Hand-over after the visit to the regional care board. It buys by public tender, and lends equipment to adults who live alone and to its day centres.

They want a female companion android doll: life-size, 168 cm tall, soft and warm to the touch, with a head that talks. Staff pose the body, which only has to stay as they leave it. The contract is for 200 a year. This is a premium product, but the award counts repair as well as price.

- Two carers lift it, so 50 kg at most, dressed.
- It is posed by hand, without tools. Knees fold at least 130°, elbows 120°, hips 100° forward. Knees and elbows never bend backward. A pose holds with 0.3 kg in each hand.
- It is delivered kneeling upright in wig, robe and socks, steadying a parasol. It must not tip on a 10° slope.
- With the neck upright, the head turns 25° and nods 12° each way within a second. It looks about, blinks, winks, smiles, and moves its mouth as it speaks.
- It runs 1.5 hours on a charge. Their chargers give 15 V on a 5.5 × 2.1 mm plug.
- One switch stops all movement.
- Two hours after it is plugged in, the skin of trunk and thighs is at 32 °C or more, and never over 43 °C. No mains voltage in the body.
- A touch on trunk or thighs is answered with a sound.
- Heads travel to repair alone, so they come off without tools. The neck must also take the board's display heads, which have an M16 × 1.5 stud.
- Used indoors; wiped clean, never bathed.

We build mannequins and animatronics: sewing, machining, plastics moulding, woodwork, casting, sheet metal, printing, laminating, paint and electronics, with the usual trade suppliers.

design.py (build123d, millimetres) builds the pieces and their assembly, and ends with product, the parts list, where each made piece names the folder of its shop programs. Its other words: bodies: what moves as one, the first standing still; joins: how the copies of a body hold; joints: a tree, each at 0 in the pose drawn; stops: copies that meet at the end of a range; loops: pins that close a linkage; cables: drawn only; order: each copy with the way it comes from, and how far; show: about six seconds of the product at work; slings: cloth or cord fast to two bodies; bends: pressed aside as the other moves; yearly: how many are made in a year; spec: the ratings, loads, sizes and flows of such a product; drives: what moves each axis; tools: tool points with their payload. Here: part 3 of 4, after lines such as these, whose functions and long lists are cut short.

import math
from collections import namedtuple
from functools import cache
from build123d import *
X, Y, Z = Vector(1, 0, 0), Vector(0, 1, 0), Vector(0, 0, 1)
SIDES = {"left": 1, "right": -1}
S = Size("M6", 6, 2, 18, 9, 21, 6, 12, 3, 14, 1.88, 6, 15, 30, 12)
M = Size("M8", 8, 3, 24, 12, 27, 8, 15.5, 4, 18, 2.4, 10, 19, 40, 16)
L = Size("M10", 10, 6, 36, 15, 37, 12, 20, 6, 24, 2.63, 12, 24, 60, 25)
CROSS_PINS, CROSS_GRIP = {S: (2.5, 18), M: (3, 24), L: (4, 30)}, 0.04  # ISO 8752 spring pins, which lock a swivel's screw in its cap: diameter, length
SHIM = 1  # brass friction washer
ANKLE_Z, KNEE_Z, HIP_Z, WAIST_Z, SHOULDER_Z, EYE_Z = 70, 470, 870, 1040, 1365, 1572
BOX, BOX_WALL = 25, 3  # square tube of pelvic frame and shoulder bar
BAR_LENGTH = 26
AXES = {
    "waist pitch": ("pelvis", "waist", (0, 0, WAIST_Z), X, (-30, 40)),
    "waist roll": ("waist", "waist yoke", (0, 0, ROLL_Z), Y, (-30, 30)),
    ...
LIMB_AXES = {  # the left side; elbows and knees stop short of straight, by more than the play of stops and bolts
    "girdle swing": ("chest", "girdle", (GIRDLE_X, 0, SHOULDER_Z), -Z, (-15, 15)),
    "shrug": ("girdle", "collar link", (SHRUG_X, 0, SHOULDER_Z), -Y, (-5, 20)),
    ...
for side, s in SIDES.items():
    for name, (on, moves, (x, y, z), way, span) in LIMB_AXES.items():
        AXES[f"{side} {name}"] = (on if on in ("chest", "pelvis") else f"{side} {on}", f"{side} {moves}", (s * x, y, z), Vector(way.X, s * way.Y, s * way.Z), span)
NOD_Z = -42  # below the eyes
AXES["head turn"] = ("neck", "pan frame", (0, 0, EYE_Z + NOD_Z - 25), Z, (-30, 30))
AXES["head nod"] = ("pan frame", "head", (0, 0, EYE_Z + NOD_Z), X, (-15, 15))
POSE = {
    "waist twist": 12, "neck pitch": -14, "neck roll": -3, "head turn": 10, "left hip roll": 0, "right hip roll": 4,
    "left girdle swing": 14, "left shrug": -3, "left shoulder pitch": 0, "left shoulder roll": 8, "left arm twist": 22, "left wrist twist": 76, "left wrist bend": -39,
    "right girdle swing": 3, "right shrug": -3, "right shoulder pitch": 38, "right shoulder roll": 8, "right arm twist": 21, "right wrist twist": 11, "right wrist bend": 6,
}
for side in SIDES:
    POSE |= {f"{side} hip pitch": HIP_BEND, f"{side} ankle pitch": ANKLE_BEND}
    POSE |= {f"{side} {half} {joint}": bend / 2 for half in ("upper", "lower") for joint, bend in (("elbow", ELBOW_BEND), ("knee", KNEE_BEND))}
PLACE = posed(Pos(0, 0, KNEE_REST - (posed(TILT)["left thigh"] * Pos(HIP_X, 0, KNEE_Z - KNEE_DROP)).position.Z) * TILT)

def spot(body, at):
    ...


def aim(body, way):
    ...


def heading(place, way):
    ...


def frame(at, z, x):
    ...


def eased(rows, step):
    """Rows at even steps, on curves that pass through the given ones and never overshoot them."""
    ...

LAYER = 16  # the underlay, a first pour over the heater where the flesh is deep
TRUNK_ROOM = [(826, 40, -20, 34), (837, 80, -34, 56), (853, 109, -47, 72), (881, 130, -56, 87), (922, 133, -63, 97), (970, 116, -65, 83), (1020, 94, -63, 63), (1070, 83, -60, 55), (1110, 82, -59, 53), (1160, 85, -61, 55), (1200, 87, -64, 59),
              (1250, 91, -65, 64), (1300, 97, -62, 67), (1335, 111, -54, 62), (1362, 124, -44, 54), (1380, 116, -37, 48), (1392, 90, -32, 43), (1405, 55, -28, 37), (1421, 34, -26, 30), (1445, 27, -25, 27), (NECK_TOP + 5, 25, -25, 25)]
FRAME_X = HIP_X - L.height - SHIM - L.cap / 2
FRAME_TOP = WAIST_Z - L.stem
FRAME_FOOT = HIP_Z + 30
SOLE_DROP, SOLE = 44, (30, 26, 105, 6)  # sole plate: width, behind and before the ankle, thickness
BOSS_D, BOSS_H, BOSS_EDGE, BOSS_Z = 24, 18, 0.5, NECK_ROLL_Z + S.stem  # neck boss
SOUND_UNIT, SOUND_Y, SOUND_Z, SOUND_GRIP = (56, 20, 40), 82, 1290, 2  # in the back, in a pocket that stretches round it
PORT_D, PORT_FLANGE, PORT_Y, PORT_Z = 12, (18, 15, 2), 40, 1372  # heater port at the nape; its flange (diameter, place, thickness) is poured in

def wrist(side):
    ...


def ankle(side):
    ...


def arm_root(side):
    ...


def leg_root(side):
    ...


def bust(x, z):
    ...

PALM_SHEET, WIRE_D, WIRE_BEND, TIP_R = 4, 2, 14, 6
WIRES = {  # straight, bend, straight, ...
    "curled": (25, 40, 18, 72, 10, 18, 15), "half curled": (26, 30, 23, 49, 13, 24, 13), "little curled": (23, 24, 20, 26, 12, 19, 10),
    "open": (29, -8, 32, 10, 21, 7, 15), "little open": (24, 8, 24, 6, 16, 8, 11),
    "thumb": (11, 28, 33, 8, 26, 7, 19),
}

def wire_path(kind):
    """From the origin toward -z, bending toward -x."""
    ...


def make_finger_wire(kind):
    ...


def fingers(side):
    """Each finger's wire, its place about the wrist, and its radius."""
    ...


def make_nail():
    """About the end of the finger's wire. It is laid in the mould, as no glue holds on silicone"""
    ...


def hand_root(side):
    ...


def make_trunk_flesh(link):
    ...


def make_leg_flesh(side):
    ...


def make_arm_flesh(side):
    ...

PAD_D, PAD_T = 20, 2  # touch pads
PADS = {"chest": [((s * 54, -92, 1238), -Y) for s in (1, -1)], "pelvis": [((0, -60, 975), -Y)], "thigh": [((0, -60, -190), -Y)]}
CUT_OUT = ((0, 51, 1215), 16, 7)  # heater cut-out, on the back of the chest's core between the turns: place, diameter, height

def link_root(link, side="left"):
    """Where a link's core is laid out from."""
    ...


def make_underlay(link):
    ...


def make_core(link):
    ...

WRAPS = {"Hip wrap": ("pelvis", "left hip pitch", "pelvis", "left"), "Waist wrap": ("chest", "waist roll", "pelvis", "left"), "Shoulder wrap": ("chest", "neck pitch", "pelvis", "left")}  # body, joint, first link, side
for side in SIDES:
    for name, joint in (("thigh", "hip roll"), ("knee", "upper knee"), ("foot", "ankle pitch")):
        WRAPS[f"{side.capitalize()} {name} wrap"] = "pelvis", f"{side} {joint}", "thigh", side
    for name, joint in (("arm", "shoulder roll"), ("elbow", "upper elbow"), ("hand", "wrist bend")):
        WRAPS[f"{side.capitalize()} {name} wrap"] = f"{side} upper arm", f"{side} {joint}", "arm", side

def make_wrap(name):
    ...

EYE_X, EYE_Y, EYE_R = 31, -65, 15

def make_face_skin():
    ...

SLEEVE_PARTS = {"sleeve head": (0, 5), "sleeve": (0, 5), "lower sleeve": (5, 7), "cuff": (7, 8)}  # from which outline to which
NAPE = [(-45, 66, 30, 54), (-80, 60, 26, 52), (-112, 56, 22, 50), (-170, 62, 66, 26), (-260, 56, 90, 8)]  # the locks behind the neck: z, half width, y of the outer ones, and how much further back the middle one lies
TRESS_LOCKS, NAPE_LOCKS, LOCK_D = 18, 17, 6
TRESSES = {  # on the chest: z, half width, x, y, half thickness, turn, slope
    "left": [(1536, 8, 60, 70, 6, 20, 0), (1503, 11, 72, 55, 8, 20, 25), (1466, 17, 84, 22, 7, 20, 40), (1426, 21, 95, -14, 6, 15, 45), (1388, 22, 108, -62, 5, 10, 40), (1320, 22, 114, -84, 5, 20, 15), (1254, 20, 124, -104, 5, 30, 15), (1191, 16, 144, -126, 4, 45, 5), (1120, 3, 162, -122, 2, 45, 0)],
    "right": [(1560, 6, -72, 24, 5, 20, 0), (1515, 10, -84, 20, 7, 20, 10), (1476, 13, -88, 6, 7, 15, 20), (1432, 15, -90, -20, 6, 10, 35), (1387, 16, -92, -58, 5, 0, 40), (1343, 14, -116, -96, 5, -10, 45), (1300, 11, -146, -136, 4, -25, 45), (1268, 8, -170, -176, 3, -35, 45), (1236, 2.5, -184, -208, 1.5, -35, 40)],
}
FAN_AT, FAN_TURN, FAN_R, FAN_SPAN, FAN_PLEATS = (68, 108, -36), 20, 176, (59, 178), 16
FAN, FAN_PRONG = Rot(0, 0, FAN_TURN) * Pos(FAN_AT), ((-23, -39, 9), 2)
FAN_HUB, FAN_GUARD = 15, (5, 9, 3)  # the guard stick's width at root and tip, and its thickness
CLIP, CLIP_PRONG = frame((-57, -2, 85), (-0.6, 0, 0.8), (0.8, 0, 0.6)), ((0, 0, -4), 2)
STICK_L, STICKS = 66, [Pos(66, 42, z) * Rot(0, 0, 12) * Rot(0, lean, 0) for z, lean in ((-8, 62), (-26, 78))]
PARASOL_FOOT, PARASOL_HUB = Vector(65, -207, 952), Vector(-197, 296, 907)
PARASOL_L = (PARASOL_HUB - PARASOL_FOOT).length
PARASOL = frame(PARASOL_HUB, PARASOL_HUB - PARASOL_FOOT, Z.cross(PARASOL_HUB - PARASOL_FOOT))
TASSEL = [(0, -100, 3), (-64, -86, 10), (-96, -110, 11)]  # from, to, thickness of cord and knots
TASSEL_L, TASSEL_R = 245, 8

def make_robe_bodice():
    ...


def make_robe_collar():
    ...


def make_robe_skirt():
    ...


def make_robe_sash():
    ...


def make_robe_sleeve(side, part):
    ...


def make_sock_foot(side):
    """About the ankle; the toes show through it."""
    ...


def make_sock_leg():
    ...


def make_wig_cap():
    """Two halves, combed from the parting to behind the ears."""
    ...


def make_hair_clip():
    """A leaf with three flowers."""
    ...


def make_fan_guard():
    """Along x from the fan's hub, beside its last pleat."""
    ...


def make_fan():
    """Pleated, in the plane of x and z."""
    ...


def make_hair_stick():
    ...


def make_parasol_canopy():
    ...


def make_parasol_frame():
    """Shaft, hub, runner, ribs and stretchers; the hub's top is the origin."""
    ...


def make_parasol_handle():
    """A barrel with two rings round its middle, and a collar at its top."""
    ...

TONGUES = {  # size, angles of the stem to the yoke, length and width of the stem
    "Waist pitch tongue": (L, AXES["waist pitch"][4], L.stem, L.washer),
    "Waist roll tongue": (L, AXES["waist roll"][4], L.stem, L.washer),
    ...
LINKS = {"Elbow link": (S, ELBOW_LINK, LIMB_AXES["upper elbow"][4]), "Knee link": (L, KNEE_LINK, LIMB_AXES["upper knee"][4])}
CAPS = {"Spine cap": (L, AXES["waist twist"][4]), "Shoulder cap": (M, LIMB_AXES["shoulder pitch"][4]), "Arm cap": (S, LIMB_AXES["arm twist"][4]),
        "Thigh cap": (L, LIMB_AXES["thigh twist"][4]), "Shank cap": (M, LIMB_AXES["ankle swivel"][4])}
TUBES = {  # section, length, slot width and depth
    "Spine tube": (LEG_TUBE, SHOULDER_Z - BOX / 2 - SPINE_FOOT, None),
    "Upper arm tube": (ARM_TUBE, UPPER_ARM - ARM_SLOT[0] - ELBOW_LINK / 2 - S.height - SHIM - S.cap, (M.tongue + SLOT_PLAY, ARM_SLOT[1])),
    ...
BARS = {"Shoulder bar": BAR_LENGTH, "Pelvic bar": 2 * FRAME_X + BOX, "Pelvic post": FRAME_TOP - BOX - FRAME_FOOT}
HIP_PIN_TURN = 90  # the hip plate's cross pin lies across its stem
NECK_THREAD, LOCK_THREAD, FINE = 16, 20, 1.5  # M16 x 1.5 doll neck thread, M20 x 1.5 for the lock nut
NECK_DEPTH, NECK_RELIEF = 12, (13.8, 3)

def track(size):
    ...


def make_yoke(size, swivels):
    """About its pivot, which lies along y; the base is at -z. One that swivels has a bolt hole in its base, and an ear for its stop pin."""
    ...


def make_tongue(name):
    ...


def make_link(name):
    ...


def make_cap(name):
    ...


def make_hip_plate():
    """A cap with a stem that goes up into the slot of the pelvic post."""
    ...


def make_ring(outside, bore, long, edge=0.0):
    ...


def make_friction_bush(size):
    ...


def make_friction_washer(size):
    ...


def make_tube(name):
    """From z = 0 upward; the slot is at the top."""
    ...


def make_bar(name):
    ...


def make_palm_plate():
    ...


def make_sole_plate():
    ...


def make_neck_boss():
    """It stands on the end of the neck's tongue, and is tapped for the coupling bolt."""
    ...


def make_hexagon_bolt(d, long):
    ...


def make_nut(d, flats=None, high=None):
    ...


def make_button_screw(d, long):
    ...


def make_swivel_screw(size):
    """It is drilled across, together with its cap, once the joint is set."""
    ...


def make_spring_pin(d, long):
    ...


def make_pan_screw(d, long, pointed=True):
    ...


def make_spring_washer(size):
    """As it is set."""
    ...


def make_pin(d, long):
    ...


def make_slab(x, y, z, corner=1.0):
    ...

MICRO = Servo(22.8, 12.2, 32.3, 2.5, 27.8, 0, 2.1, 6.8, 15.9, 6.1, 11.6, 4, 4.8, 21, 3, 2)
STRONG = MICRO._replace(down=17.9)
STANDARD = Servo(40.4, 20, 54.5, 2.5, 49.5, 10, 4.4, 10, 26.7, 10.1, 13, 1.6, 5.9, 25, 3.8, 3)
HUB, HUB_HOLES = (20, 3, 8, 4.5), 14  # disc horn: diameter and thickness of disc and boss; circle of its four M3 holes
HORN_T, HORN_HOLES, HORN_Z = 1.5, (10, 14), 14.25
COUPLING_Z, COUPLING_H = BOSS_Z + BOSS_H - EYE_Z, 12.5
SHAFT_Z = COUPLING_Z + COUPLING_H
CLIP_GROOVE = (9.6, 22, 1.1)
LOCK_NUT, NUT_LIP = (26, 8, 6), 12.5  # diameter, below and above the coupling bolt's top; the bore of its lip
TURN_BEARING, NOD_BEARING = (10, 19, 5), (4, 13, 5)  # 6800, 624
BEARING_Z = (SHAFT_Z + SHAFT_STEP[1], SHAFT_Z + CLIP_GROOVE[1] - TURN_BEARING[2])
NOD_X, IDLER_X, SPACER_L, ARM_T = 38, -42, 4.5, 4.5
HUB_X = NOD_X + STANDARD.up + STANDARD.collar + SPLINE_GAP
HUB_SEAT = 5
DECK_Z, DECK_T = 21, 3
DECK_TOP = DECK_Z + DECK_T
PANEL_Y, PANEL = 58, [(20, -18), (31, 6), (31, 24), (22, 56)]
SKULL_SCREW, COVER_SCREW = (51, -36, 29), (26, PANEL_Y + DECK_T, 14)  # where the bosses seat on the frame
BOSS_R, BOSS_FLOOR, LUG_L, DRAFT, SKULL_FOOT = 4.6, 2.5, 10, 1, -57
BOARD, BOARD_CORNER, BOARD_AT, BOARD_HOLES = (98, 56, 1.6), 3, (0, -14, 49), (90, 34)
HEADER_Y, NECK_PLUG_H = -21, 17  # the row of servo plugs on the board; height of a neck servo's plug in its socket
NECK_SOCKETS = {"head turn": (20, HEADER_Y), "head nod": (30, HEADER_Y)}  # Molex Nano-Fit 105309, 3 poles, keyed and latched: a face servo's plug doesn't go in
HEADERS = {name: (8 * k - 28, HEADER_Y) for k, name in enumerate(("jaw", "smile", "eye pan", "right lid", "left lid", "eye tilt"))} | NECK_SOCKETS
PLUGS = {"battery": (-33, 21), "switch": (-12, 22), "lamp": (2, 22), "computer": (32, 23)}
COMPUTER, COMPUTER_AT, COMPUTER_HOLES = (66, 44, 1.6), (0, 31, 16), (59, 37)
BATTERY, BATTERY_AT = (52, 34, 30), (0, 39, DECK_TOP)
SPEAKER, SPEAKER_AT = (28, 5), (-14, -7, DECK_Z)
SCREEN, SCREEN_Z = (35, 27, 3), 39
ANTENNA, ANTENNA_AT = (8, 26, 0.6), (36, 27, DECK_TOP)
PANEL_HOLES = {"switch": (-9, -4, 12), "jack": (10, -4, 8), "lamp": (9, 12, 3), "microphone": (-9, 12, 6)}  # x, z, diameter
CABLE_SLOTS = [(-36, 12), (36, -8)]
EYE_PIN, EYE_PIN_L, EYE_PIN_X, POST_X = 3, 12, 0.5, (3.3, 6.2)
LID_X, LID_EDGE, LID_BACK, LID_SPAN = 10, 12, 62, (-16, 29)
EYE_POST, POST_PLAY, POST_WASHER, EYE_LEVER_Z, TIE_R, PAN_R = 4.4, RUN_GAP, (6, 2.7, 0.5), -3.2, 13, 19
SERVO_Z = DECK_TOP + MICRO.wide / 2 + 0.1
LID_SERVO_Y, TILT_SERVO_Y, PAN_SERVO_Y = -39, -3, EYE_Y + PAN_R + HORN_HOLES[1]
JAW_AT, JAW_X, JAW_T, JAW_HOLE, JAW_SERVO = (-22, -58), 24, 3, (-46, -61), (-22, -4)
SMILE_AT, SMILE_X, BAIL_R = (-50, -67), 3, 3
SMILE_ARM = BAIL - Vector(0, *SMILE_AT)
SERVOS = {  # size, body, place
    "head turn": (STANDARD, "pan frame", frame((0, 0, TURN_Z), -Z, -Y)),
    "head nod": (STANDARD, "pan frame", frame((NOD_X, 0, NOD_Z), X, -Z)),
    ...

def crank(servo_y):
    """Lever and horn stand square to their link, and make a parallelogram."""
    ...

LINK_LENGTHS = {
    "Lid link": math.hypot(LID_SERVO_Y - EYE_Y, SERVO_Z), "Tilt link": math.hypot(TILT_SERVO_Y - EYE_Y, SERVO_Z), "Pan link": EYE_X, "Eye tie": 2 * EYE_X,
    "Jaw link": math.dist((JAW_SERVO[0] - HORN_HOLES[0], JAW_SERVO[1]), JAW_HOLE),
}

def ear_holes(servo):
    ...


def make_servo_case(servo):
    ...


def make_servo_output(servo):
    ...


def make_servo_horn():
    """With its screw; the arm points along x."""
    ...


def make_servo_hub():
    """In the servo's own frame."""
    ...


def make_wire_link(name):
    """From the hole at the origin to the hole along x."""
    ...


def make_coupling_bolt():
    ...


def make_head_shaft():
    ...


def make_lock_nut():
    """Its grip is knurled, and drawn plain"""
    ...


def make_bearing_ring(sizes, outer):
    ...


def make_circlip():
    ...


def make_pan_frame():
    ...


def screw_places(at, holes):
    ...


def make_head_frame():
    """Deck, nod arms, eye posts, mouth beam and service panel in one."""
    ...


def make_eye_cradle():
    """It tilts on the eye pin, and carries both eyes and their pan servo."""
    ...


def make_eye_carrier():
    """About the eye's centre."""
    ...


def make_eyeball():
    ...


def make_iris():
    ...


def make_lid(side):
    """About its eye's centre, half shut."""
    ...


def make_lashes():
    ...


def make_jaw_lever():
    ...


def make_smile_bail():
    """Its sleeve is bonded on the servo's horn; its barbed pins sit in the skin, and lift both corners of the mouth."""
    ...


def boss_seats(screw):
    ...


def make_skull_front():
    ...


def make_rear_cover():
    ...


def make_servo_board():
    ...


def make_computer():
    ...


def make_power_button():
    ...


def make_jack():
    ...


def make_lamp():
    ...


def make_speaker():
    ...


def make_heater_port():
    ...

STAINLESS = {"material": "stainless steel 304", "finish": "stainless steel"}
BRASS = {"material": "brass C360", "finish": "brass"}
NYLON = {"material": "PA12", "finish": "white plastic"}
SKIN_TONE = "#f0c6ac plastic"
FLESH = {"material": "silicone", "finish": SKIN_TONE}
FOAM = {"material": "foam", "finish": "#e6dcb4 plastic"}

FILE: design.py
BLACK, CREAM, RED, WHITE = "#17161b paint", "#ecdfc8 paint", "#c5221f paint", "#e4e0ea paint"
PIECES, BUILDERS = {}, {}


def made(name, stuff, build, *sizes, **facts):
    PIECES[name], BUILDERS[name] = {"folder": name.lower().replace(" ", "_"), **stuff, **facts}, (build, sizes)


def bought(name, what, build, *sizes, **facts):
    PIECES[name], BUILDERS[name] = {"bought": what, **facts}, (build, sizes)


def thread(male, d, pitch, z0, z1):
    return {"male": male, "d": d, "pitch": pitch, "from": [0, 0, z0], "to": [0, 0, z1]}


@cache
def piece(name):
    build, sizes = BUILDERS[name]
    return build(*sizes)


HINGE_PIN, SWIVEL_PIN = {S: 22, M: 30, L: 50}, {S: 8, M: 10, L: 14}
for size in (S, M, L):
    made(f"Yoke {size.name}", STAINLESS, make_yoke, size, False)
    made(f"Swivel yoke {size.name}", STAINLESS, make_yoke, size, True)
    made(f"Friction bush {size.name}", BRASS, make_friction_bush, size)
    made(f"Friction washer {size.name}", BRASS | {"material": "brass C260"}, make_friction_washer, size)
    bought(f"Pivot bolt {size.name}", f"ISO4017 {size.name}x{size.long}", make_hexagon_bolt, size.bolt, size.long)
    bought(f"Pivot nut {size.name}", f"ISO4032 {size.name}", make_nut, size.bolt)
    bought(f"Swivel screw {size.name}", f"ISO7380 {size.name}x{size.short}", make_swivel_screw, size)
    bought(f"Cross pin {size.name}", "slotted spring pin ISO 8752 {} x {}".format(*CROSS_PINS[size]), make_spring_pin, *CROSS_PINS[size], material="spring steel", finish="blackened steel")
    bought(f"Spring washer {size.name}", f"conical spring washer DIN 6796 {size.name}", make_spring_washer, size, material="spring steel", finish="blackened steel")
    bought(f"Hinge stop pin {size.name}", f"hardened dowel pin {size.pin} m6 x {HINGE_PIN[size]}, steel, ISO 8734", make_pin, size.pin, HINGE_PIN[size], material="hardened steel, 60 HRC", finish="ground steel")
    bought(f"Swivel stop pin {size.name}", f"ISO2338 {size.pin}x{SWIVEL_PIN[size]}", make_pin, size.pin, SWIVEL_PIN[size], material="stainless steel 304")
for table, build in ((TONGUES, make_tongue), (LINKS, make_link), (CAPS, make_cap), (TUBES, make_tube), (BARS, make_bar)):
    for name in table:
        made(name, STAINLESS, build, name)
made("Hip plate", STAINLESS, make_hip_plate)
made("Palm plate", STAINLESS, make_palm_plate)
made("Sole plate", STAINLESS, make_sole_plate)
for kind in WIRES:
    made(f"{kind.capitalize()} finger wire", STAINLESS, make_finger_wire, kind)
made("Neck boss", STAINLESS, make_neck_boss, threads=[thread(False, NECK_THREAD, FINE, BOSS_H, 0)])
made("Coupling bolt", STAINLESS, make_coupling_bolt, threads=[thread(True, NECK_THREAD, FINE, -NECK_RELIEF[1], -NECK_DEPTH), thread(True, LOCK_THREAD, FINE, 0, COUPLING_H)])
made("Head shaft", STAINLESS, make_head_shaft)
made("Lock nut", BRASS, make_lock_nut, threads=[thread(False, LOCK_THREAD, FINE, -LOCK_NUT[1], 0)])

for link in ("pelvis", "chest", "thigh", "shank", "arm", "forearm"):
    made(f"{link.capitalize()} core", FOAM, make_core, link)
for link in PADS:
    made(f"{link.capitalize()} underlay", FLESH, make_underlay, link)
for name in WRAPS:
    bought(name, "sponge tape 10 x 50, wound round a joint", make_wrap, name, **FOAM)
for link in ("pelvis", "chest"):
    made(f"{link.capitalize()} flesh", FLESH, make_trunk_flesh, link)
for side in SIDES:
    made(f"{side.capitalize()} leg flesh", FLESH, make_leg_flesh, side)
    made(f"{side.capitalize()} arm flesh", FLESH, make_arm_flesh, side)
    made(f"{side.capitalize()} lid", NYLON | {"finish": SKIN_TONE}, make_lid, side)
made("Face skin", FLESH | {"material": "TPE"}, make_face_skin)

for name, build in (("Pan frame", make_pan_frame), ("Head frame", make_head_frame), ("Eye cradle", make_eye_cradle), ("Eye carrier", make_eye_carrier), ("Jaw lever", make_jaw_lever), ("Smile bail", make_smile_bail)):
    made(name, NYLON, build)
for name, build in (("Skull front", make_skull_front), ("Rear cover", make_rear_cover)):
    made(name, NYLON | {"material": "ABS"}, build)
for name in LINK_LENGTHS:
    made(name, STAINLESS, make_wire_link, name)
made("Servo board", {"material": "FR4", "finish": "green plastic"}, make_servo_board)

SERVO_KINDS = {MICRO: ("Micro servo", "micro servo 23 x 12, metal gears, 5 V 0.7 A, 0.18 N m at stall", 12, 1),
               STRONG: ("Smile servo", "micro servo 23 x 12, metal gears, 5 V 1.2 A, 0.3 N m at stall", 13, 1),
               STANDARD: ("Neck servo", "standard servo 40 x 20, digital, metal gears, 6.8 V 2.2 A, 2 N m at stall", 58, 2)}
for servo, (name, what, grams, spindle_grams) in SERVO_KINDS.items():
    top = servo.up + servo.collar + servo.rise
    bought(f"{name} case", what, make_servo_case, servo, finish="black plastic", material="ABS", grams=grams)
    bought(f"{name} output", what, make_servo_output, servo, finish="brass", material="brass", grams=spindle_grams, threads=[thread(False, servo.screw, 0.2 + servo.screw / 10, top, top - servo.rise - 3)])
bought("Servo horn", "servo horn, 21 teeth, single arm, with its screw", make_servo_horn, finish="white plastic", material="PA6", grams=0.5)
bought("Servo hub", "disc servo horn 20, 25 teeth, 4 x M3", make_servo_hub, finish="aluminium", material="aluminium", grams=3,
       threads=[{"male": False, "d": 3, "pitch": 0.5, "from": [0, s * HUB_HOLES / 2, HUB_X - NOD_X + HUB[1]], "to": [0, s * HUB_HOLES / 2, HUB_X - NOD_X]} for s in (1, -1)])
bought("Hub screw", "ISO7380 M3x5", make_button_screw, 3, 5)
for name, number, sizes in (("Turn bearing", 6800, TURN_BEARING), ("Nod bearing", 624, NOD_BEARING)):
    bought(f"{name} outer ring", f"BEARING {number}", make_bearing_ring, sizes, True)
    bought(f"{name} inner ring", f"BEARING {number}", make_bearing_ring, sizes, False)
bought("Circlip", "shaft circlip DIN 471 10 x 1, groove 9.6 x 1.1", make_circlip, finish="blackened steel", material="spring steel", flexible=True)
bought("Idler spacer", f"aluminium spacer 4.2 x 6.5 x {SPACER_L}", make_ring, 6.5, 4.2, SPACER_L, finish="aluminium", material="aluminium")
bought("Idler screw", "ISO7380 M4x20", make_button_screw, 4, 20)
bought("Idler nut", "ISO4032 M4", make_nut, 4)
bought("Eye post washer", "ISO7089 M2.5", make_ring, *POST_WASHER)
bought("Eye pin", f"ISO2338 {EYE_PIN}x{EYE_PIN_L}", make_pin, EYE_PIN, EYE_PIN_L)

for name, d, long in (("Micro servo screw", 2, 6.5), ("Neck servo screw", 3.5, 9.5), ("Eye post screw", 2.2, 6.5), ("Computer screw", 2.2, 6.5), ("Frame screw", 2.9, 9.5), ("Skull screw", 2.9, 16)):
    bought(name, f"TAPPING {d}x{long}", make_pan_screw, d, long)
bought("Spline screw", "ISO7045 M3x6", make_pan_screw, 3, 6, False)
bought("Eyeball", "acrylic doll eye 30", make_eyeball, finish="white plastic", material="acrylic")
bought("Iris", "acrylic doll eye 30", make_iris, finish="#2a1a14 plastic", material="acrylic")
bought("Lashes", "strip lashes", make_lashes, finish=BLACK, material="fabric", grams=0.1)
bought("Nail", "false nail tip", make_nail, finish="#f7e2d8 plastic", material="ABS")
bought("Computer", "single-board computer 5 V 6 W with radio, audio amplifier and I2C", make_computer, finish="green plastic", material="FR4", grams=28)
bought("Battery", "lithium-ion pack 3S 11.1 V 1500 mAh 10 A, with protection, thermistor and 15 V charge input", make_slab, *BATTERY, 3, finish="blue plastic", material="PVC", grams=115)
bought("Screen", "TFT display module 1.3 inch 3.3 V", make_slab, *SCREEN, finish="black plastic", material="glass", grams=7)
bought("Antenna", "adhesive antenna 2.4 GHz", make_slab, *ANTENNA, finish="black plastic", material="FR4", grams=1)
bought("Speaker", "speaker 28 mm 8 ohm 1 W", make_speaker, finish="black plastic", material="steel", grams=6)
bought("Microphone", "microphone 6 mm, 3 V, with leads", make_pin, 6, 2.7, finish="aluminium", material="aluminium", grams=0.3)
bought("Power switch", "latching push button 12 mm, flush, 24 V 5 A", make_power_button, finish="stainless steel", material="stainless steel", grams=8, threads=[thread(True, 12, 0.75, 0, -13)])
bought("Switch nut", "panel nut M12x0.75", make_nut, 12, 14, 2, finish="nickel", material="brass", threads=[thread(False, 12, 0.75, 0, 2)])
bought("Charging socket", "JACK 5.5x2.1", make_jack)
bought("Socket nut", "panel nut M8x1", make_nut, 8, 10, 2, finish="nickel", material="brass", threads=[thread(False, 8, 1, 0, 2)])
bought("Power lamp", "LED 3", make_lamp, finish="green plastic")
bought("Heater port", "moulded DC socket 36 V 3 A with fuse, 4 poles", make_heater_port, finish="black plastic", material="PA6", grams=6)
bought("Heater cut-out", "bimetal cut-out 70 C 36 V 5 A with NTC sensor", make_pin, *CUT_OUT[1:], finish="aluminium", material="aluminium", grams=4)
bought("Touch pad", "piezo touch sensor 20", make_pin, PAD_D, PAD_T, finish="brass", material="brass", grams=2)
bought("Sound unit", "touch and sound unit 5 V 2 W with switch, speaker and USB socket", make_slab, *SOUND_UNIT, 0.5, finish="black plastic", material="ABS", grams=40)

FAN_AS_SOLD = "folding fan on a hair pin"
ROBE_AS_SOLD, PARASOL_AS_SOLD = "short satin robe with sash", "silk parasol, 24 bamboo ribs"
bought("Wig", "long black wig", make_wig_cap, finish=BLACK, material="fabric", grams=260)
bought("Robe bodice", ROBE_AS_SOLD, make_robe_bodice, finish=BLACK, material="fabric", grams=30)
bought("Robe collar", ROBE_AS_SOLD, make_robe_collar, finish=CREAM, material="fabric", grams=12)
bought("Robe skirt", ROBE_AS_SOLD, make_robe_skirt, finish=BLACK, material="fabric", grams=25)
bought("Robe sash", ROBE_AS_SOLD, make_robe_sash, finish=CREAM, material="fabric", grams=25)
for side in SIDES:
    for part, finish, grams in (("sleeve head", BLACK, 1), ("sleeve", BLACK, 11), ("lower sleeve", BLACK, 5), ("cuff", CREAM, 8)):
        bought(f"{side.capitalize()} {part}", ROBE_AS_SOLD, make_robe_sleeve, side, part, finish=finish, material="fabric", grams=grams)
    bought(f"{side.capitalize()} sock foot", "ankle sock", make_sock_foot, side, finish=WHITE, material="fabric", grams=12)
bought("Sock leg", "ankle sock", make_sock_leg, finish=WHITE, material="fabric", grams=6)
bought("Hair fan", FAN_AS_SOLD, make_fan, finish="#b3203a paint", material="fabric", grams=19)
bought("Fan guard", FAN_AS_SOLD, make_fan_guard, finish="#6b4a34 paint", material="bamboo", grams=3)
bought("Hair clip", "flowered hair clip", make_hair_clip, finish="#c8505a plastic", material="ABS")
bought("Hair stick", "lacquered hair stick", make_hair_stick, finish=RED, material="bamboo")
bought("Parasol frame", PARASOL_AS_SOLD, make_parasol_frame, finish="#e3b98f paint", material="bamboo", grams=150, prop=True)
bought("Parasol canopy", PARASOL_AS_SOLD, make_parasol_canopy, finish=RED, material="fabric", grams=35, prop=True)
bought("Parasol handle", PARASOL_AS_SOLD, make_parasol_handle, finish="#f0e2c4 plastic", material="ABS", grams=15, prop=True)


# ---------------------------------------------------------------- where each copy goes, and in which order
AT, WHERE, BODY_OF = {name: [] for name in PIECES}, {}, {}
JOINS, JOINTS, STOPS, LOOPS, DRIVES, ORDER = [], [], [], [], [], []


def xyz(v):
    return [round(c, 4) for c in v]


def put(name, body, place):
    AT[name].append(place)
    copy = f"{name}-{len(AT[name])}"
    WHERE[copy], BODY_OF[copy] = place, body
    return copy


def bring(steps, what, way, travel=40, then=None):
    """The next step: what (a copy, a group or a list) comes from way."""
    steps.append({"put": what if isinstance(what, list) else [what]})
    if any("put" in step for step in steps[:-1]):
        steps[-1] |= {"path": [xyz(way * travel), xyz(then)]} if then else {"from": xyz(way), "travel": travel}


def fit(steps, name, body, place, way=Z, travel=40, then=None, **joins):
    """Puts a copy, which comes from way in its own axes."""
    copy = put(name, body, place)
    bring(steps, copy, heading(place, way), travel, then and heading(place, then))
    JOINS.extend([copy, other, kind] for kind, other in joins.items())
    return copy


def weldment(body, *members):
    """A member is (name, upright place, the way it is offered up), and is welded to the one before, or to the one whose number follows."""
    steps, copies = [], []
    for name, place, way, *to in members:
        copies.append(fit(steps, name, body, PLACE[body] * place, way, 80, **({"weld": copies[to[0] if to else -1]} if copies else {})))
    if len(copies) == 1:
        return copies[0], copies
    ORDER.append({"group": body, "steps": steps})
    return f"@{body}", copies


def from_pose(angles):
    return {name: angle - POSE.get(name, 0) for name, angle in angles.items()}


def axis_entry(name):
    on, moves, at, way, span = AXES[name]
    return {"name": name, "type": "hinge", "on": on, "moves": moves, "at": xyz(spot(on, at)), "axis": xyz(aim(on, way)), "range": [a - POSE.get(name, 0) for a in span]}


def friction_joint(name, rubs, meets):
    JOINTS.append(axis_entry(name) | {"holds_by": rubs} | ({"after": from_pose(BEFORE[name])} if name in BEFORE else {}))
    STOPS.extend({"joint": name, "at": end, "between": meets} for end in JOINTS[-1]["range"])


def hinge(name, size, yoke, tongue, comes, as_yoke=False):
    at, body, outside = WHERE[yoke], BODY_OF[yoke], size.gap / 2 + size.cheek
    bring(ORDER, comes, heading(at, -Z if as_yoke else Z), 60)
    for s in (1, -1):
        bush = put(f"Friction bush {size.name}", body, at * frame((0, s * size.tongue / 2, 0), s * Y, X))
        bring(ORDER, bush, heading(at, X if as_yoke else -X))
    fit(ORDER, f"Pivot bolt {size.name}", body, at * frame((0, outside, 0), Y, X), travel=size.long + 2)
    fit(ORDER, f"Spring washer {size.name}", body, at * frame((0, -outside, 0), -Y, X), travel=20)
    fit(ORDER, f"Pivot nut {size.name}", body, at * frame((0, -outside - size.cone, 0), -Y, X), travel=20)
    pin = fit(ORDER, f"Hinge stop pin {size.name}", body, at * frame((0, -HINGE_PIN[size] / 2, -track(size)), Y, X), travel=HINGE_PIN[size] + 2, press=yoke)
    friction_joint(name, [bush, tongue], [pin, tongue])


def swivel(name, size, cap, body, place):
    """Clamps a swivel yoke on the cap. The yoke turns under the screw's head, so the screw is pinned to the cap once it is set."""
    at, floor, steps = PLACE[body] * place, size.cheek - size.height, []
    under = fit(ORDER, f"Friction washer {size.name}", BODY_OF[cap], at * Pos(0, 0, -size.height - SHIM))
    yoke = fit(steps, f"Swivel yoke {size.name}", body, at)
    pin = fit(steps, f"Swivel stop pin {size.name}", body, at * Pos(track(size), 0, floor - SWIVEL_PIN[size]), press=yoke, weld=yoke)
    ORDER.append({"group": body, "steps": steps})
    bring(ORDER, f"@{body}", heading(at, Z))
    for part, z in (("Friction washer", floor), ("Spring washer", floor + SHIM)):
        fit(ORDER, f"{part} {size.name}", BODY_OF[cap], at * Pos(0, 0, z))
    across = WHERE[cap] * Rot(0, 0, HIP_PIN_TURN if cap.startswith("Hip plate") else 0)
    fit(ORDER, f"Swivel screw {size.name}", BODY_OF[cap], frame((at * Pos(0, 0, floor + SHIM + size.cone)).position, heading(at, Z), heading(across, X)))
    fit(ORDER, f"Cross pin {size.name}", BODY_OF[cap], across * frame((-size.head, 0, size.cap / 2), X, Z), -Z, CROSS_PINS[size][1] + 2, press=cap)
    friction_joint(name, [under, yoke], [pin, cap])
    return yoke


def yoke_at(joint, opens, ear=None):
    return frame(AXES[joint][2], opens, ear or AXES[joint][3].cross(opens))


def tongue_at(joint, size, stem, sense=1):
    return frame(AXES[joint][2], AXES[joint][3] * sense, stem) * Pos(0, 0, -size.tongue / 2)


def cap_at(joint, size, toward, ear):
    """Behind the swivel yoke, with the middle of its notch where the pin is at mid range."""
    _, _, at, way, span = AXES[joint]
    return frame(Vector(at) - toward * (SHIM + size.cap), toward, ear.rotate(Axis((0, 0, 0), way), sum(span) / 2))


def tube_on(cap):
    """It stands on the back of a cap, with any slot running across the body."""
    return frame(cap.position, Z, Y)


# The arms are spread and straightened before they are posed, so that they clear the body and each other; a leg is raised off the floor
ARM_AXES, LEG_AXES = list(LIMB_AXES)[:9], list(LIMB_AXES)[9:]
SPREAD = {f"{side} shoulder {turn}": angle for side in SIDES for turn, angle in (("pitch", 20), ("roll", 70))}
BEFORE = {f"waist {turn}": SPREAD for turn in ("pitch", "roll", "twist")}
for side in SIDES:
    arm_out = SPREAD | {f"{side} arm twist": 0, f"{side} upper elbow": 6, f"{side} lower elbow": 6}
    folded = SPREAD | {f"{side} upper knee": 75, f"{side} lower knee": 75, f"{side} ankle pitch": 60, f"{side} hip pitch": 90, f"{side} hip roll": 50}
    raised = SPREAD | {f"{side} hip pitch": 112, f"{side} hip roll": 30} | {f"{side} {joint}": 10 for joint in ("upper knee", "lower knee", "ankle pitch")}
    BEFORE |= {f"{side} {joint}": arm_out for joint in ARM_AXES} | {f"{side} {joint}": folded if "hip" in joint else raised for joint in LEG_AXES}
    BEFORE |= {f"{side} shoulder roll": arm_out | {f"{side} shoulder pitch": 58}, f"{side} shrug": arm_out | {f"{side} shoulder roll": 35}}
BEFORE = {name: {joint: angle for joint, angle in first.items() if joint != name} for name, first in BEFORE.items()}

spine_cap = cap_at("waist twist", L, -Z, X)
chest, (spine_foot, spine, _, neck_yoke, *girdle_yokes) = weldment(
    "chest", ("Spine cap", spine_cap, Z), ("Spine tube", tube_on(spine_cap), Z), ("Shoulder bar", frame((-BAR_LENGTH / 2, 0, SHOULDER_Z), X, Z), X),
    ("Yoke M6", yoke_at("neck pitch", Z), Z), *(("Yoke M8", yoke_at(f"{side} girdle swing", s * X), Z, 2) for side, s in SIDES.items()))
bring(ORDER, chest, Z)
waist_yoke = swivel("waist twist", L, spine_foot, "waist yoke", yoke_at("waist roll", -Z, X))
waist, (tongue, yoke) = weldment("waist", ("Waist roll tongue", tongue_at("waist roll", L, -Z, -1), Z), ("Yoke M10", yoke_at("waist pitch", -Z), Z))
hinge("waist roll", L, waist_yoke, tongue, waist)
pelvis, (tongue, pelvic_bar, _, _, *hip_plates) = weldment(
    "pelvis", ("Waist pitch tongue", tongue_at("waist pitch", L, -Z, -1), Z), ("Pelvic bar", frame((-BARS["Pelvic bar"] / 2, 0, FRAME_TOP - BOX / 2), X, Z), -X),
    *(("Pelvic post", Pos(s * FRAME_X, 0, FRAME_FOOT), -Z, 1) for s in SIDES.values()),
    *(("Hip plate", frame((s * FRAME_X - L.cap / 2, 0, HIP_Z), X, Z), -X, 2 + k) for k, s in enumerate(SIDES.values())))
hinge("waist pitch", L, yoke, tongue, pelvis)
neck_link, (tongue, yoke) = weldment("neck link", ("Wrist and neck tongue", tongue_at("neck pitch", S, Z), Z), ("Yoke M6", yoke_at("neck roll", Z), Z))
hinge("neck pitch", S, neck_yoke, tongue, neck_link)
neck, (tongue, neck_boss) = weldment("neck", ("Neck roll tongue", tongue_at("neck roll", S, Z), Z), ("Neck boss", Pos(0, 0, BOSS_Z), Z))
hinge("neck roll", S, yoke, tongue, neck)
BONES = {"chest": spine, "pelvis": pelvic_bar}


def build_arm(side, girdle_yoke):
    out, axis = SIDES[side] * X, f"{side} {{}}".format
    link, (tongue, yoke) = weldment(axis("girdle"), ("Girdle tongue", tongue_at(axis("girdle swing"), M, out), Z), ("Yoke M8", yoke_at(axis("shrug"), out), Z))
    hinge(axis("girdle swing"), M, girdle_yoke, tongue, link)
    link, (tongue, cap) = weldment(axis("collar link"), ("Shrug tongue", tongue_at(axis("shrug"), M, out), Z), ("Shoulder cap", cap_at(axis("shoulder pitch"), M, out, -Z), Z))
    hinge(axis("shrug"), M, yoke, tongue, link)
    yoke = swivel(axis("shoulder pitch"), M, cap, axis("shoulder"), yoke_at(axis("shoulder roll"), out, -Z))
    end = cap_at(axis("arm twist"), S, -Z, Y)
    link, (tongue, BONES[axis("upper arm")], cap) = weldment(axis("upper arm"), ("Shoulder tongue", tongue_at(axis("shoulder roll"), M, -Z), Z), ("Upper arm tube", tube_on(end), -Z), ("Arm cap", end, Z))
    hinge(axis("shoulder roll"), M, yoke, tongue, link)
    yoke = swivel(axis("arm twist"), S, cap, axis("elbow yoke"), yoke_at(axis("upper elbow"), -Z, Y))
    link, (tongue,) = weldment(axis("elbow link"), ("Elbow link", tongue_at(axis("upper elbow"), S, -Z), Z))
    hinge(axis("upper elbow"), S, yoke, tongue, link)
    end = cap_at(axis("wrist twist"), S, -Z, out)
    link, (yoke, BONES[axis("forearm")], cap) = weldment(axis("forearm"), ("Yoke M6", yoke_at(axis("lower elbow"), Z), Z), ("Forearm tube", tube_on(end), -Z), ("Arm cap", end, Z))
    hinge(axis("lower elbow"), S, yoke, tongue, link, True)
    yoke = swivel(axis("wrist twist"), S, cap, axis("wrist"), yoke_at(axis("wrist bend"), -Z, out))
    wires = [(f"{kind.capitalize()} finger wire", Pos(wrist(side)) * at, heading(at.inverse(), -out), 1) for kind, at, _ in fingers(side)]
    palm = frame(Vector(wrist(side)) + out * (WIRE_D + PALM_SHEET) / 2 - X * PALM_SHEET / 2, X, Y)
    link, (tongue, BONES[axis("hand")], *_) = weldment(axis("hand"), ("Wrist and neck tongue", tongue_at(axis("wrist bend"), S, -Z), Z), ("Palm plate", palm, -Y), *wires)
    hinge(axis("wrist bend"), S, yoke, tongue, link)


def build_leg(side, hip_plate):
    out, axis = SIDES[side] * X, f"{side} {{}}".format
    yoke = swivel(axis("hip pitch"), L, hip_plate, axis("hip"), yoke_at(axis("hip roll"), out, -Z))
    end = cap_at(axis("thigh twist"), L, -Z, -Y)
    link, (tongue, BONES[axis("thigh")], cap) = weldment(axis("thigh"), ("Hip tongue", tongue_at(axis("hip roll"), L, -Z), Z), ("Thigh tube", tube_on(end), -Z), ("Thigh cap", end, Z))
    hinge(axis("hip roll"), L, yoke, tongue, link)
    yoke = swivel(axis("thigh twist"), L, cap, axis("knee yoke"), yoke_at(axis("upper knee"), -Z, -Y))
    link, (tongue,) = weldment(axis("knee link"), ("Knee link", tongue_at(axis("upper knee"), L, -Z), Z))
    hinge(axis("upper knee"), L, yoke, tongue, link)
    end = cap_at(axis("ankle swivel"), M, -Z, Y)
    link, (yoke, BONES[axis("shank")], cap) = weldment(axis("shank"), ("Yoke M10", yoke_at(axis("lower knee"), Z), Z), ("Shank tube", tube_on(end), -Z), ("Shank cap", end, Z))
    hinge(axis("lower knee"), L, yoke, tongue, link, True)
    yoke = swivel(axis("ankle swivel"), M, cap, axis("ankle"), yoke_at(axis("ankle pitch"), -Z, Y))
    link, (tongue, BONES[axis("foot")]) = weldment(axis("foot"), ("Ankle tongue", tongue_at(axis("ankle pitch"), M, -Z), Z), ("Sole plate", Pos(ankle(side)) * Pos(0, 0, -SOLE_DROP - SOLE[3]), -Z))
    hinge(axis("ankle pitch"), M, yoke, tongue, link)


for side, girdle_yoke, hip_plate in zip(SIDES, girdle_yokes, hip_plates):
    build_arm(side, girdle_yoke)
    build_leg(side, hip_plate)


# Foam cores are moulded on the frame, the heater is wound on them and the underlay poured over it; the joints are wrapped, and the flesh is poured over all.
def fill_link(body, link, side="left"):
    at = link_root(link, side)
    inner = fit(ORDER, f"{link.capitalize()} core", body, at, -Y, 250, overmould=BONES[body])
    if link in PADS:
        inner = fit(ORDER, f"{link.capitalize()} underlay", body, at, -Y, 250, overmould=inner)
        for point, way in PADS[link]:
            fit(ORDER, "Touch pad", body, at * frame(point, way, X), overmould=inner)
    if link == "chest":
        fit(ORDER, "Heater cut-out", body, at * frame(CUT_OUT[0], -Y, X), -Z, overmould=inner)
    return inner


FRAME = list(WHERE)
FILL = {link: fill_link(link, link) for link in ("chest", "pelvis")}
for side in SIDES:
    for body, link in (("thigh", "thigh"), ("shank", "shank"), ("upper arm", "arm"), ("forearm", "forearm")):
        FILL[f"{side} {body}"] = fill_link(f"{side} {body}", link, side)
for name, (body, *_) in WRAPS.items():
    ORDER.append({"put": [put(name, body, Location())], "in_place": "wound"})


def pour(name, body, place, against):
    copy = put(name, body, place)
    ORDER.append({"put": [copy], "in_place": "poured"})
    JOINS.append([copy, against, "overmould"])
    return copy


fit(ORDER, "Heater port", "chest", PLACE["chest"] * frame((0, PORT_Y, PORT_Z), Y, X))
hips, trunk = (pour(f"{link.capitalize()} flesh", link, PLACE["pelvis"], FILL[link]) for link in ("pelvis", "chest"))
for side in SIDES:
    pour(f"{side.capitalize()} leg flesh", "pelvis", leg_root(side), hips)
    arm = pour(f"{side.capitalize()} arm flesh", f"{side} upper arm", arm_root(side), FILL[f"{side} upper arm"])
    for kind, at, _ in fingers(side):
        fit(ORDER, "Nail", f"{side} upper arm", hand_root(side) * at * wire_path(kind)[1], X, 8, overmould=arm)
fit(ORDER, "Sound unit", "chest", PLACE["chest"] * Pos(0, SOUND_Y - SOUND_UNIT[1] / 2, SOUND_Z - SOUND_UNIT[2] / 2), Y, press=trunk)
fit(ORDER, "Coupling bolt", "neck", PLACE["neck"] * Pos(0, 0, EYE_Z + COUPLING_Z), glue=neck_boss)  # with thread lock, as it takes the head turn's torque

# The head is built on the bench, from its frame outward
NECK, PAN_UNIT, H = (PLACE[body] * Pos(0, 0, EYE_Z) for body in ("neck", "pan frame", "head"))
HOMES = {"neck": NECK, "pan frame": PAN_UNIT}


def servo_unit(steps, name, turns, way, under=True, arm=None):
    """Its output is on the body that it turns; arm is the way its horn points."""
    servo, body, at = SERVOS[name]
    kind, case_at, output_at = SERVO_KINDS[servo][0], HOMES.get(body, H) * at, HOMES.get(turns, H) * (frame(at.position, heading(at, Z), arm) if arm else at)
    case, output = put(f"{kind} case", body, case_at), put(f"{kind} output", turns, output_at)
    bring(steps, [case, output], heading(case_at, way), 32)
    for x, y in ear_holes(servo):
        fit(steps, "Neck servo screw" if servo is STANDARD else "Micro servo screw", body, case_at * (Pos(x, y, servo.ear) if under else frame((x, y, 0), -Z, X)), travel=10)
    rated, peak, speed = RATINGS[name]
    DRIVES.append({"joint": name, "by": [case, output], "rated": rated, "peak": peak, "speed": speed})
    return fit(steps, "Servo horn", turns, output_at, travel=4, press=output) if arm else output


def face_axis(name, on, moves, at, way, span=None):
    JOINTS.append({"name": name, "type": "hinge", "on": on, "moves": moves, "at": xyz((H * Pos(Vector(at))).position), "axis": xyz(heading(H, way))} | ({"range": list(span)} if span else {}))


def wire_link(steps, name, body, lever, hole, other, far_hole, way):
    steps.append({"put": [put(name, body, H * frame(hole, way, Vector(far_hole) - Vector(hole)))], "in_place": "threaded"})
    face_axis(body, lever, body, hole, way)
    LOOPS.append({"between": [body, other], "at": xyz((H * Pos(Vector(far_hole))).position), "axis": xyz(heading(H, way))})


def horn_axis(name):
    _, body, at = SERVOS[name]
    face_axis(f"{name} servo", body, f"{name} horn", at.position, heading(at, Z))


def bearing(steps, name, turns, at, way):
    outer, inner = put(f"{name} outer ring", "pan frame", PAN_UNIT * at), put(f"{name} inner ring", turns, PAN_UNIT * at)
    bring(steps, [outer, inner], heading(PAN_UNIT * at, way))
    JOINS.append([outer, pan_frame, "glue"])  # the shaft lines the rings up while the epoxy sets
    return inner


# rated and peak torque at the joint (a third of stall, and stall), speed
RATINGS = {"head turn": (0.65, 2, 60), "head nod": (0.65, 2, 45), "jaw": (0.13, 0.4, 150), "smile": (0.1, 0.3, 30), "eye tilt": (0.06, 0.18, 300), "eye pan": (0.08, 0.24, 300)}
RATINGS |= {f"{side} lid": (0.06, 0.18, 400) for side in SIDES}
JOINTS += [axis_entry("head turn"), axis_entry("head nod")]
spindle, pan_unit, head = [], [], []
shaft = fit(spindle, "Head shaft", "neck", NECK * Pos(0, 0, SHAFT_Z))
fit(spindle, "Lock nut", "neck", NECK * Pos(0, 0, SHAFT_Z))
pan_frame = fit(pan_unit, "Pan frame", "pan frame", PAN_UNIT)
# Each turn bearing is pressed on by a sleeve on its inner ring, while the shaft's square end stands on the anvil, so that the balls take no force.
# The lower one goes down to the shaft's step before the spindle enters the pan frame; the upper one's sleeve stops on the shaft's end as the ring clears the circlip's groove.
JOINS.append([bearing(spindle, "Turn bearing", "neck", Pos(0, 0, BEARING_Z[0]), Z), shaft, "press"])
bearing(pan_unit, "Nod bearing", "head", frame((IDLER_X, 0, NOD_Z), X, Y), -Z)
pan_unit.append({"group": "spindle", "steps": spindle})
bring(pan_unit, "@spindle", heading(NECK, -Z))
JOINS.append([bearing(pan_unit, "Turn bearing", "neck", Pos(0, 0, BEARING_Z[1]), Z), shaft, "press"])
fit(pan_unit, "Circlip", "neck", NECK * Pos(0, 0, SHAFT_Z + CLIP_GROOVE[1]), snap=shaft)
JOINS.append([servo_unit(pan_unit, "head turn", "neck", -Z, False), shaft, "press"])
servo_unit(pan_unit, "head nod", "head", Z)

head_frame = fit(head, "Head frame", "head", H)
fit(head, "Servo hub", "head", H * SERVOS["head nod"][2], -Z, 10, X * 60)
for s in (1, -1):
    fit(head, "Hub screw", "head", H * frame((HUB_X + HUB_SEAT, s * HUB_HOLES / 2, NOD_Z), X, Y))
fit(head, "Computer", "head", H * frame(COMPUTER_AT, -Z, X))
for p in screw_places(COMPUTER_AT, COMPUTER_HOLES):
    fit(head, "Computer screw", "head", H * frame(p - Z * COMPUTER[2], -Z, X))
servo_unit(head, "jaw", "jaw horn", Z, arm=-Y)
fit(head, "Speaker", "head", H * frame(SPEAKER_AT, -Z, X), travel=45, then=-Y * 90, glue=head_frame)
smile_horn = servo_unit(head, "smile", "smile bail", Z, arm=SMILE_ARM)
for name, y in (("left lid", LID_SERVO_Y), ("right lid", LID_SERVO_Y), ("eye tilt", TILT_SERVO_Y)):
    servo_unit(head, name, f"{name} horn", Y * (-1 if name == "right lid" else 1), False, crank(y))

eye_module, EYES = [], Vector(0, EYE_Y, 0)
fit(eye_module, "Eye cradle", "eye cradle", H)
servo_unit(eye_module, "eye pan", "eye pan horn", Z, arm=-Y)
head.append({"group": "eye module", "steps": eye_module})
bring(head, "@eye module", heading(H, -Z), 8, heading(H, -Y * 70))
for s in (1, -1):
    fit(head, "Eye pin", "head", H * frame(EYES + X * s * EYE_PIN_X, s * X, -Y), travel=POST_X[1], then=X * 40, glue=head_frame)
face_axis("eye tilt", "head", "eye cradle", EYES, X, (-15, 15))
horn_axis("eye tilt")
wire_link(head, "Tilt link", "tilt link", "eye cradle", EYES + crank(TILT_SERVO_Y), "eye tilt horn", Vector(0, TILT_SERVO_Y, SERVO_Z) + crank(TILT_SERVO_Y), -X)
for side, s in SIDES.items():
    centre, lid, eye = EYES + X * s * EYE_X, [], []
    shell = fit(lid, f"{side.capitalize()} lid", f"{side} lid", H * Pos(centre))
    fit(lid, "Lashes", f"{side} lid", H * Pos(centre), -Y, glue=shell)
    carrier = fit(eye, "Eye carrier", f"{side} eye", H * Pos(centre))
    white = fit(eye, "Eyeball", f"{side} eye", H * Pos(centre), -Y, glue=carrier)
    fit(eye, "Iris", f"{side} eye", H * Pos(centre), -Y)
    head += [{"group": f"{side} lid", "steps": lid}, {"group": f"{side} eye", "steps": eye}]
    bring(head, f"@{side} lid", heading(H, s * X), 7, heading(H, (0, -40, 30)))
    bring(head, f"@{side} eye", heading(H, -Z), 20, heading(H, -Y * 50))
    for part, above in (("washer", 0), ("screw", POST_WASHER[2])):
        fit(head, f"Eye post {part}", f"{side} eye", H * Pos(centre + Z * (2 + POST_PLAY + above)), travel=6)
    face_axis(f"{side} lid", "head", f"{side} lid", centre, X, LID_SPAN)
    horn_axis(f"{side} lid")
    wire_link(head, "Lid link", f"{side} lid link", f"{side} lid", EYES + X * s * LID_X + crank(LID_SERVO_Y), f"{side} lid horn", Vector(s * LID_X, LID_SERVO_Y, SERVO_Z) + crank(LID_SERVO_Y), -s * X)
LEVERS = {r: Vector(0, EYE_Y + r, EYE_LEVER_Z) for r in (TIE_R, PAN_R)}
face_axis("eye pan", "eye cradle", "left eye", EYES + X * EYE_X, Z, (-25, 25))
face_axis("right eye", "eye cradle", "right eye", EYES - X * EYE_X, Z)
horn_axis("eye pan")
wire_link(head, "Pan link", "pan link", "left eye", LEVERS[PAN_R] + X * EYE_X, "eye pan horn", LEVERS[PAN_R], Z)
wire_link(head, "Eye tie", "eye tie", "left eye", LEVERS[TIE_R] + X * EYE_X, "right eye", LEVERS[TIE_R] - X * EYE_X, Z)

fit(head, "Smile bail", "smile bail", H, SMILE_ARM.normalized(), 60, glue=smile_horn)
face_axis("smile", "head", "smile bail", (0, *SMILE_AT), -X, (0, 8))
fit(head, "Jaw lever", "jaw", H, -Z)
for s in (1, -1):
    fit(head, "Frame screw", "head", H * frame((s * (JAW_X + JAW_T / 2 + 0.3), *JAW_AT), s * X, Y), travel=12)
face_axis("jaw", "head", "jaw", (0, *JAW_AT), X, (0, 10))
horn_axis("jaw")
wire_link(head, "Jaw link", "jaw link", "jaw", (-JAW_X, *JAW_HOLE), "jaw horn", (-JAW_X, JAW_SERVO[0] - HORN_HOLES[0], JAW_SERVO[1]), X)

head.append({"group": "pan unit", "steps": pan_unit})
bring(head, "@pan unit", heading(H, -X), SPACER_L - 0.5, heading(H, -Z * 90))
fit(head, "Spline screw", "head", H * frame((HUB_X + HUB[3], 0, NOD_Z), X, Y))
fit(head, "Idler spacer", "head", H * frame((IDLER_X - SPACER_L, 0, NOD_Z), X, Y), X)
idler = fit(head, "Idler screw", "head", H * frame((IDLER_X - SPACER_L - ARM_T, 0, NOD_Z), -X, Y))
fit(head, "Idler nut", "head", H * frame((IDLER_X + NOD_BEARING[2], 0, NOD_Z), X, Y), travel=7, then=X * 60, glue=idler)  # with thread lock

PANEL_AT = {name: Vector(x, PANEL_Y, z) for name, (x, z, _) in PANEL_HOLES.items()}
fit(head, "Power lamp", "head", H * frame(PANEL_AT["lamp"] - Y, Y, X), -Z, 4.5, Y * 80, glue=head_frame)
for part, nut, hole in (("Power switch", "Switch nut", "switch"), ("Charging socket", "Socket nut", "jack")):
    fit(head, part, "head", H * frame(PANEL_AT[hole] + Y * DECK_T, Y, X))
    fit(head, nut, "head", H * frame(PANEL_AT[hole], -Y, X), travel=18)
fit(head, "Microphone", "head", H * frame(PANEL_AT["microphone"], Y, X), glue=head_frame)
fit(head, "Screen", "head", H * frame((0, PANEL_Y + DECK_T, SCREEN_Z), Y, X), glue=head_frame)
fit(head, "Antenna", "head", H * Pos(ANTENNA_AT), glue=head_frame)
fit(head, "Battery", "head", H * Pos(BATTERY_AT), glue=head_frame)
fit(head, "Servo board", "head", H * Pos(BOARD_AT))
for p in screw_places(BOARD_AT, BOARD_HOLES):
    fit(head, "Frame screw", "head", H * Pos(p + Z * BOARD[2]))
skull = fit(head, "Skull front", "head", H, -Y, 120)
for at in boss_seats(SKULL_SCREW):  # from behind, so that the face comes off with its skin on
    fit(head, "Skull screw", "head", H * frame(at + Y * LUG_L, Y, X), travel=110)
face = fit(head, "Face skin", "head", H, -Y, 130, glue=skull)  # stretched on, and bonded at its edge over a primer
fit(head, "Rear cover", "head", H, Y, 90)
for at in boss_seats(COVER_SCREW):
    fit(head, "Frame screw", "head", H * frame(at + Y * BOSS_FLOOR, Y, X), travel=60)
ORDER.append({"group": "head", "steps": head})
bring(ORDER, "@head", heading(NECK, Z), 80)


# Last she is dressed, and given fan and parasol.
def wear(*parts):
    """The parts of one garment, each on the link that it covers."""
    copies = [put(*part) for part in parts]
    ORDER.append({"put": copies, "in_place": "tied"})
    return copies

robe = [("Robe bodice", "chest", PLACE["chest"]), ("Robe collar", "chest", PLACE["chest"]), ("Robe skirt", "pelvis", PLACE["pelvis"]), ("Robe sash", "pelvis", PLACE["pelvis"])]
for side in SIDES:
    title, at = side.capitalize(), PLACE[f"{side} shank"] * Pos(ankle(side))
    JOINS.append([*wear((f"{title} sock foot", "pelvis", at), ("Sock leg", "pelvis", at)), "sew"])
    robe += [(f"{title} {part}", body, PLACE["chest"]) for part, body in zip(SLEEVE_PARTS, ("chest", f"{side} upper arm", f"{side} upper arm", f"{side} forearm"))]
bodice, collar, skirt, sash, *sleeves = wear(*robe)
JOINS += [[bodice, collar, "sew"], [bodice, sash, "sew"], [sash, skirt, "sew"]]
SLINGS = [[bodice, "chest", "pelvis"]]  # bodice and sleeves fold as waist and arms move
for side, (head_of_sleeve, sleeve, lower_sleeve, cuff) in zip(SIDES, (sleeves[:4], sleeves[4:])):
    JOINS += [[a, b, "sew"] for a, b in ((bodice, head_of_sleeve), (head_of_sleeve, sleeve), (sleeve, lower_sleeve), (lower_sleeve, cuff))]
    SLINGS += [[sleeve, "chest", f"{side} upper arm"], [lower_sleeve, f"{side} upper arm", f"{side} forearm"]]
wig, = wear(("Wig", "head", H))
fan = [put("Hair fan", "head", H * FAN), *(put("Fan guard", "head", H * FAN * Rot(0, -turn, 0) * lies) for turn, lies in zip(FAN_SPAN, (Location(), Pos(0, 0, FAN_GUARD[2] / 2) * Rot(90, 0, 0))))]
bring(ORDER, fan, heading(H * FAN, -Vector(FAN_PRONG[0]).normalized()), 60)
JOINS.append([fan[0], wig, "press"])
fit(ORDER, "Hair clip", "head", H * CLIP, press=wig)
for at in STICKS:
    fit(ORDER, "Hair stick", "head", H * at, press=wig)
parasol = [put(f"Parasol {part}", "parasol", at) for part, at in (("frame", PARASOL), ("canopy", PARASOL), ("handle", PARASOL * Pos(0, 0, -PARASOL_L)))]
OFF_SHOULDER = heading(PARASOL * Rot(-1, -2.1, 0), Z)  # the handle clears thumb and sleeve
bring(ORDER, parasol, OFF_SHOULDER, 600)
# The parasol lies loose on the right shoulder and in the right hand
JOINTS.append({"name": "parasol", "type": "slide", "on": "chest", "moves": "parasol", "at": xyz(PARASOL_FOOT), "axis": xyz(OFF_SHOULDER), "range": [0, 600], "loose": True})
BENDS = [[face, "Jaw lever-1"], [face, "Smile bail-1"]]

# ---------------------------------------------------------------- cords and cables
CABLES = []


def cable(d, finish, *points):
    """Through (body, point) in turn."""
    ways = [(points[min(k + 1, len(points) - 1)][1] - points[max(k - 1, 0)][1]).normalized() for k in range(len(points))]
    CABLES.append({"d": d, "finish": finish if " " in finish else f"{finish} plastic", "through": [[body, xyz(at), xyz(way)] for (body, at), way in zip(points, ways)]})


def lead(d, colours, *points):
    """One core of each colour, side by side."""
    across, sides = heading(H, X + Y / 3), []
    for (_, before), (_, after) in zip([points[0], *points], [*points[1:], points[-1]]):
        way = (after - before).normalized()
        across = (across - way * across.dot(way)).normalized()
        sides.append(across)
    for k, colour in enumerate(colours):
        cable(d, colour, *((body, at + side * d * (k - (len(colours) - 1) / 2)) for (body, at), side in zip(points, sides)))


def in_head(*points, body="head"):
    return [(body, (HOMES.get(body, H) * Pos(Vector(p))).position) for p in points]


def on(body, *points):
    return [(body, spot(body, p)) for p in points]


def onto_board(place, from_y, plug=10):
    x, y, z = Vector(BOARD_AT) + Vector(*place, BOARD[2])
    return in_head((x, y + from_y, z + plug + 7), (x, y, z + plug), (x, y, z))


def up_through(slot, along):
    x, y = CABLE_SLOTS[slot]
    return in_head(*((x + math.copysign(1.5, x), y + along, z) for z in (DECK_Z - 9, DECK_TOP + 8)))


HEATER_PITCH = 14


def wound(body, origin, room, z0, z1, hand=1):
    """On the foam core that lies one layer inside the room, from its back and round to its back."""
    rows, points, turns = eased([row[:4] for row in room], 4), [], round((z0 - z1) / HEATER_PITCH)
    for k in range(8 * turns + 1):
        z, turn = z0 + (z1 - z0) * k / (8 * turns), k * math.pi / 4
        _, half, front, back = min(rows, key=lambda row: abs(row[0] - z))
        x, y = hand * (half - LAYER + 3) * math.sin(turn), (front + back) / 2 + ((back - front) / 2 - LAYER + 3) * math.cos(turn)
        points.append(Vector(origin) + Vector(x, y - (bust(x, z) if body == "chest" and y < 0 else 0), z))
    return on(body, *points)


# The long hair hangs limp, in locks that start under the wig's cap: a tress over each shoulder, and the rest down the back
for rows in TRESSES.values():
    for k in range(TRESS_LOCKS):
        turn, run = 2 * math.pi * k / TRESS_LOCKS, []
        for n, (z, wide, x, y, thick, twist, slope) in enumerate(rows):
            at = Pos(x, y, z) * Rot(0, 0, twist) * Rot(-slope, 0, 0) * Pos(max(wide - LOCK_D / 2, 0.5) * math.sin(turn), max(thick - LOCK_D / 2, 0.5) * math.cos(turn), 0)
            run.append(("head" if n < 2 else "chest", spot("chest", at.position)))
        if k % 3:
            run[-1] = "chest", run[-1][1] + (run[-2][1] - run[-1][1]) * (k % 3) / 4
        cable(LOCK_D, BLACK, *run)
for k in range(NAPE_LOCKS):
    turn = math.pi * k / (NAPE_LOCKS - 1)
    run = in_head(*((half * math.cos(turn), y + deep * math.sin(turn), z) for z, half, y, deep in NAPE[:3]))
    cable(2 * LOCK_D, BLACK, *run, *on("chest", *((half * math.cos(turn), y + deep * math.sin(turn), EYE_Z + z) for z, half, y, deep in NAPE[3:])))
# The parasol's tassel hangs limp, as a bundle of cords
for top, foot, thick in TASSEL:
    cable(thick, RED, *(("parasol", PARASOL_FOOT + Z * z - heading(PARASOL, Z) * 2) for z in (top, foot)))
for k in range(8):
    cable(6, RED, *(("parasol", PARASOL_FOOT + Vector(r, 0, z).rotate(Axis.Z, 45 * k)) for r, z in ((2.5, TASSEL[-1][1]), (TASSEL_R, -TASSEL_L))))

SERVO_LEADS = {
    "jaw": in_head((-51, -22, -10.1), (-49, -18, -17), (-43, -2, -8)) + up_through(0, -5) + in_head((-37, -10, 43), (-32, -46, 45)),
    "smile": in_head((-12, -43.9, -70), (-11, -38, -68), (-11, -22, -57), (-22, -16, -36), (-32, 0, -10)) + up_through(0, -3) + in_head((-33, -10, 43), (-24, -46, 45)),
    "eye pan": in_head((-6.1, -32, -30), (-14, -31, -31), body="eye cradle") + in_head((-26, -20, -28), (-35, 3, -8)) + up_through(0, -1) + in_head((-29, -10, 43), (-19, -46, 45)),
    "right lid": in_head((-37, -45.1, 30), (-36, -53, 34), (-22, -54, 50)),
    "left lid": in_head((37, -45.1, 30), (36, -53, 34), (22, -54, 50)),
    "eye tilt": in_head((27, -9.1, 31), (27, -15, 38), (24, -26, 43), (19, -46, 45)),
    "head turn": in_head((0, -10.1, -31), (4, -17, -29), body="pan frame") + in_head((24, -20, -14)) + up_through(1, -4) + in_head((33, -22, 43), (26, -46, 45)),
    "head nod": in_head((15, -10, -48), (17, -17, -44), body="pan frame") + in_head((30, -21, -16)) + up_through(1, -2) + in_head((38, -22, 43), (32, -46, 45)),
}
for name, run in SERVO_LEADS.items():
    way_in = onto_board(HEADERS[name], -9, NECK_PLUG_H) if name in NECK_SOCKETS else onto_board(HEADERS[name], -9)
    lead(1, ("#8a4b22", "red", "orange"), *run, *way_in)
lead(1.8, ("red", "black"), *in_head((-26, 28, 46), (-33, 27, 52)), *onto_board(PLUGS["battery"], 10))
lead(1.2, ("red", "black"), *in_head((10, 48, -4), (18, 40, -3), (39, 12, 1)), *up_through(1, 4), *in_head((37, 14, 40), (26, 30, 42)))
lead(0.9, ("blue", "black"), *in_head((-9, 43, -4), (-16, 35, -3), (-36, 18, 2)), *up_through(0, 1), *in_head((-32, 18, 42), (-18, 18, 52)), *onto_board(PLUGS["switch"], 9))
lead(0.9, ("green", "black"), *in_head((9, 53, 12), (6, 47, 6), (-32, 24, 3)), *up_through(0, 3), *in_head((-28, 18, 42), (-4, 18, 52)), *onto_board(PLUGS["lamp"], 9))
lead(0.9, ("red", "black", "white", "yellow"), *in_head((-26, 34, 9.9), (-30, 30, 5), (-37, 21, 6)), *up_through(0, 5), *in_head((-24, 19, 41), (22, 18, 50)), *onto_board(PLUGS["computer"], 9))
lead(0.9, ("red", "black"), *in_head((-14, 6, 16), (-14, 7, 9), (-14, 14, 6), (-14, 20, 11.4)))  # speaker
lead(0.7, ("red", "black"), *in_head((-9, 58, 12), (-9, 53, 9), (-11, 47, 7), (-13, 43, 11.4)))  # microphone
cable(0.3, "orange", *in_head((0, 62.5, 25.5), (0, 63, 21), (0, 59.5, 18.5), (0, 54, 18.5), (0, 50, 16)))  # screen
cable(1.1, "black", *in_head((36, 15, 24.6), (37, 6, 30)), *up_through(1, 1)[::-1], *in_head((34, 10, 5), (26, 24, 9.9)))  # antenna

# Over waist and hips each lead lies in slack waves against the inside of the sponge wrap, clear of the steel, and is held only in the cores.
cut_out = Vector(CUT_OUT[0]) - Y * CUT_OUT[2] / 2
upper_chest, lower_chest = (wound("chest", (0, 0, 0), TRUNK_ROOM, *span) for span in ((1312, cut_out.Z + CUT_OUT[1] / 2), (cut_out.Z - CUT_OUT[1] / 2, 1158)))
belly = wound("pelvis", (0, 0, 0), TRUNK_ROOM, 992, 940)
cable(2, "grey", *on("chest", (0, PORT_Y, PORT_Z), (0, 30, PORT_Z - 12), (0, 46, 1335)), upper_chest[0])
lead(0.9, ("white", "black"), *on("chest", (3, PORT_Y, PORT_Z), (3, 28, PORT_Z - 8), (10, 22, 1335), (12, 22, 1240), (4, 34, cut_out.Z), cut_out - Y * CUT_OUT[2] / 2))  # NTC
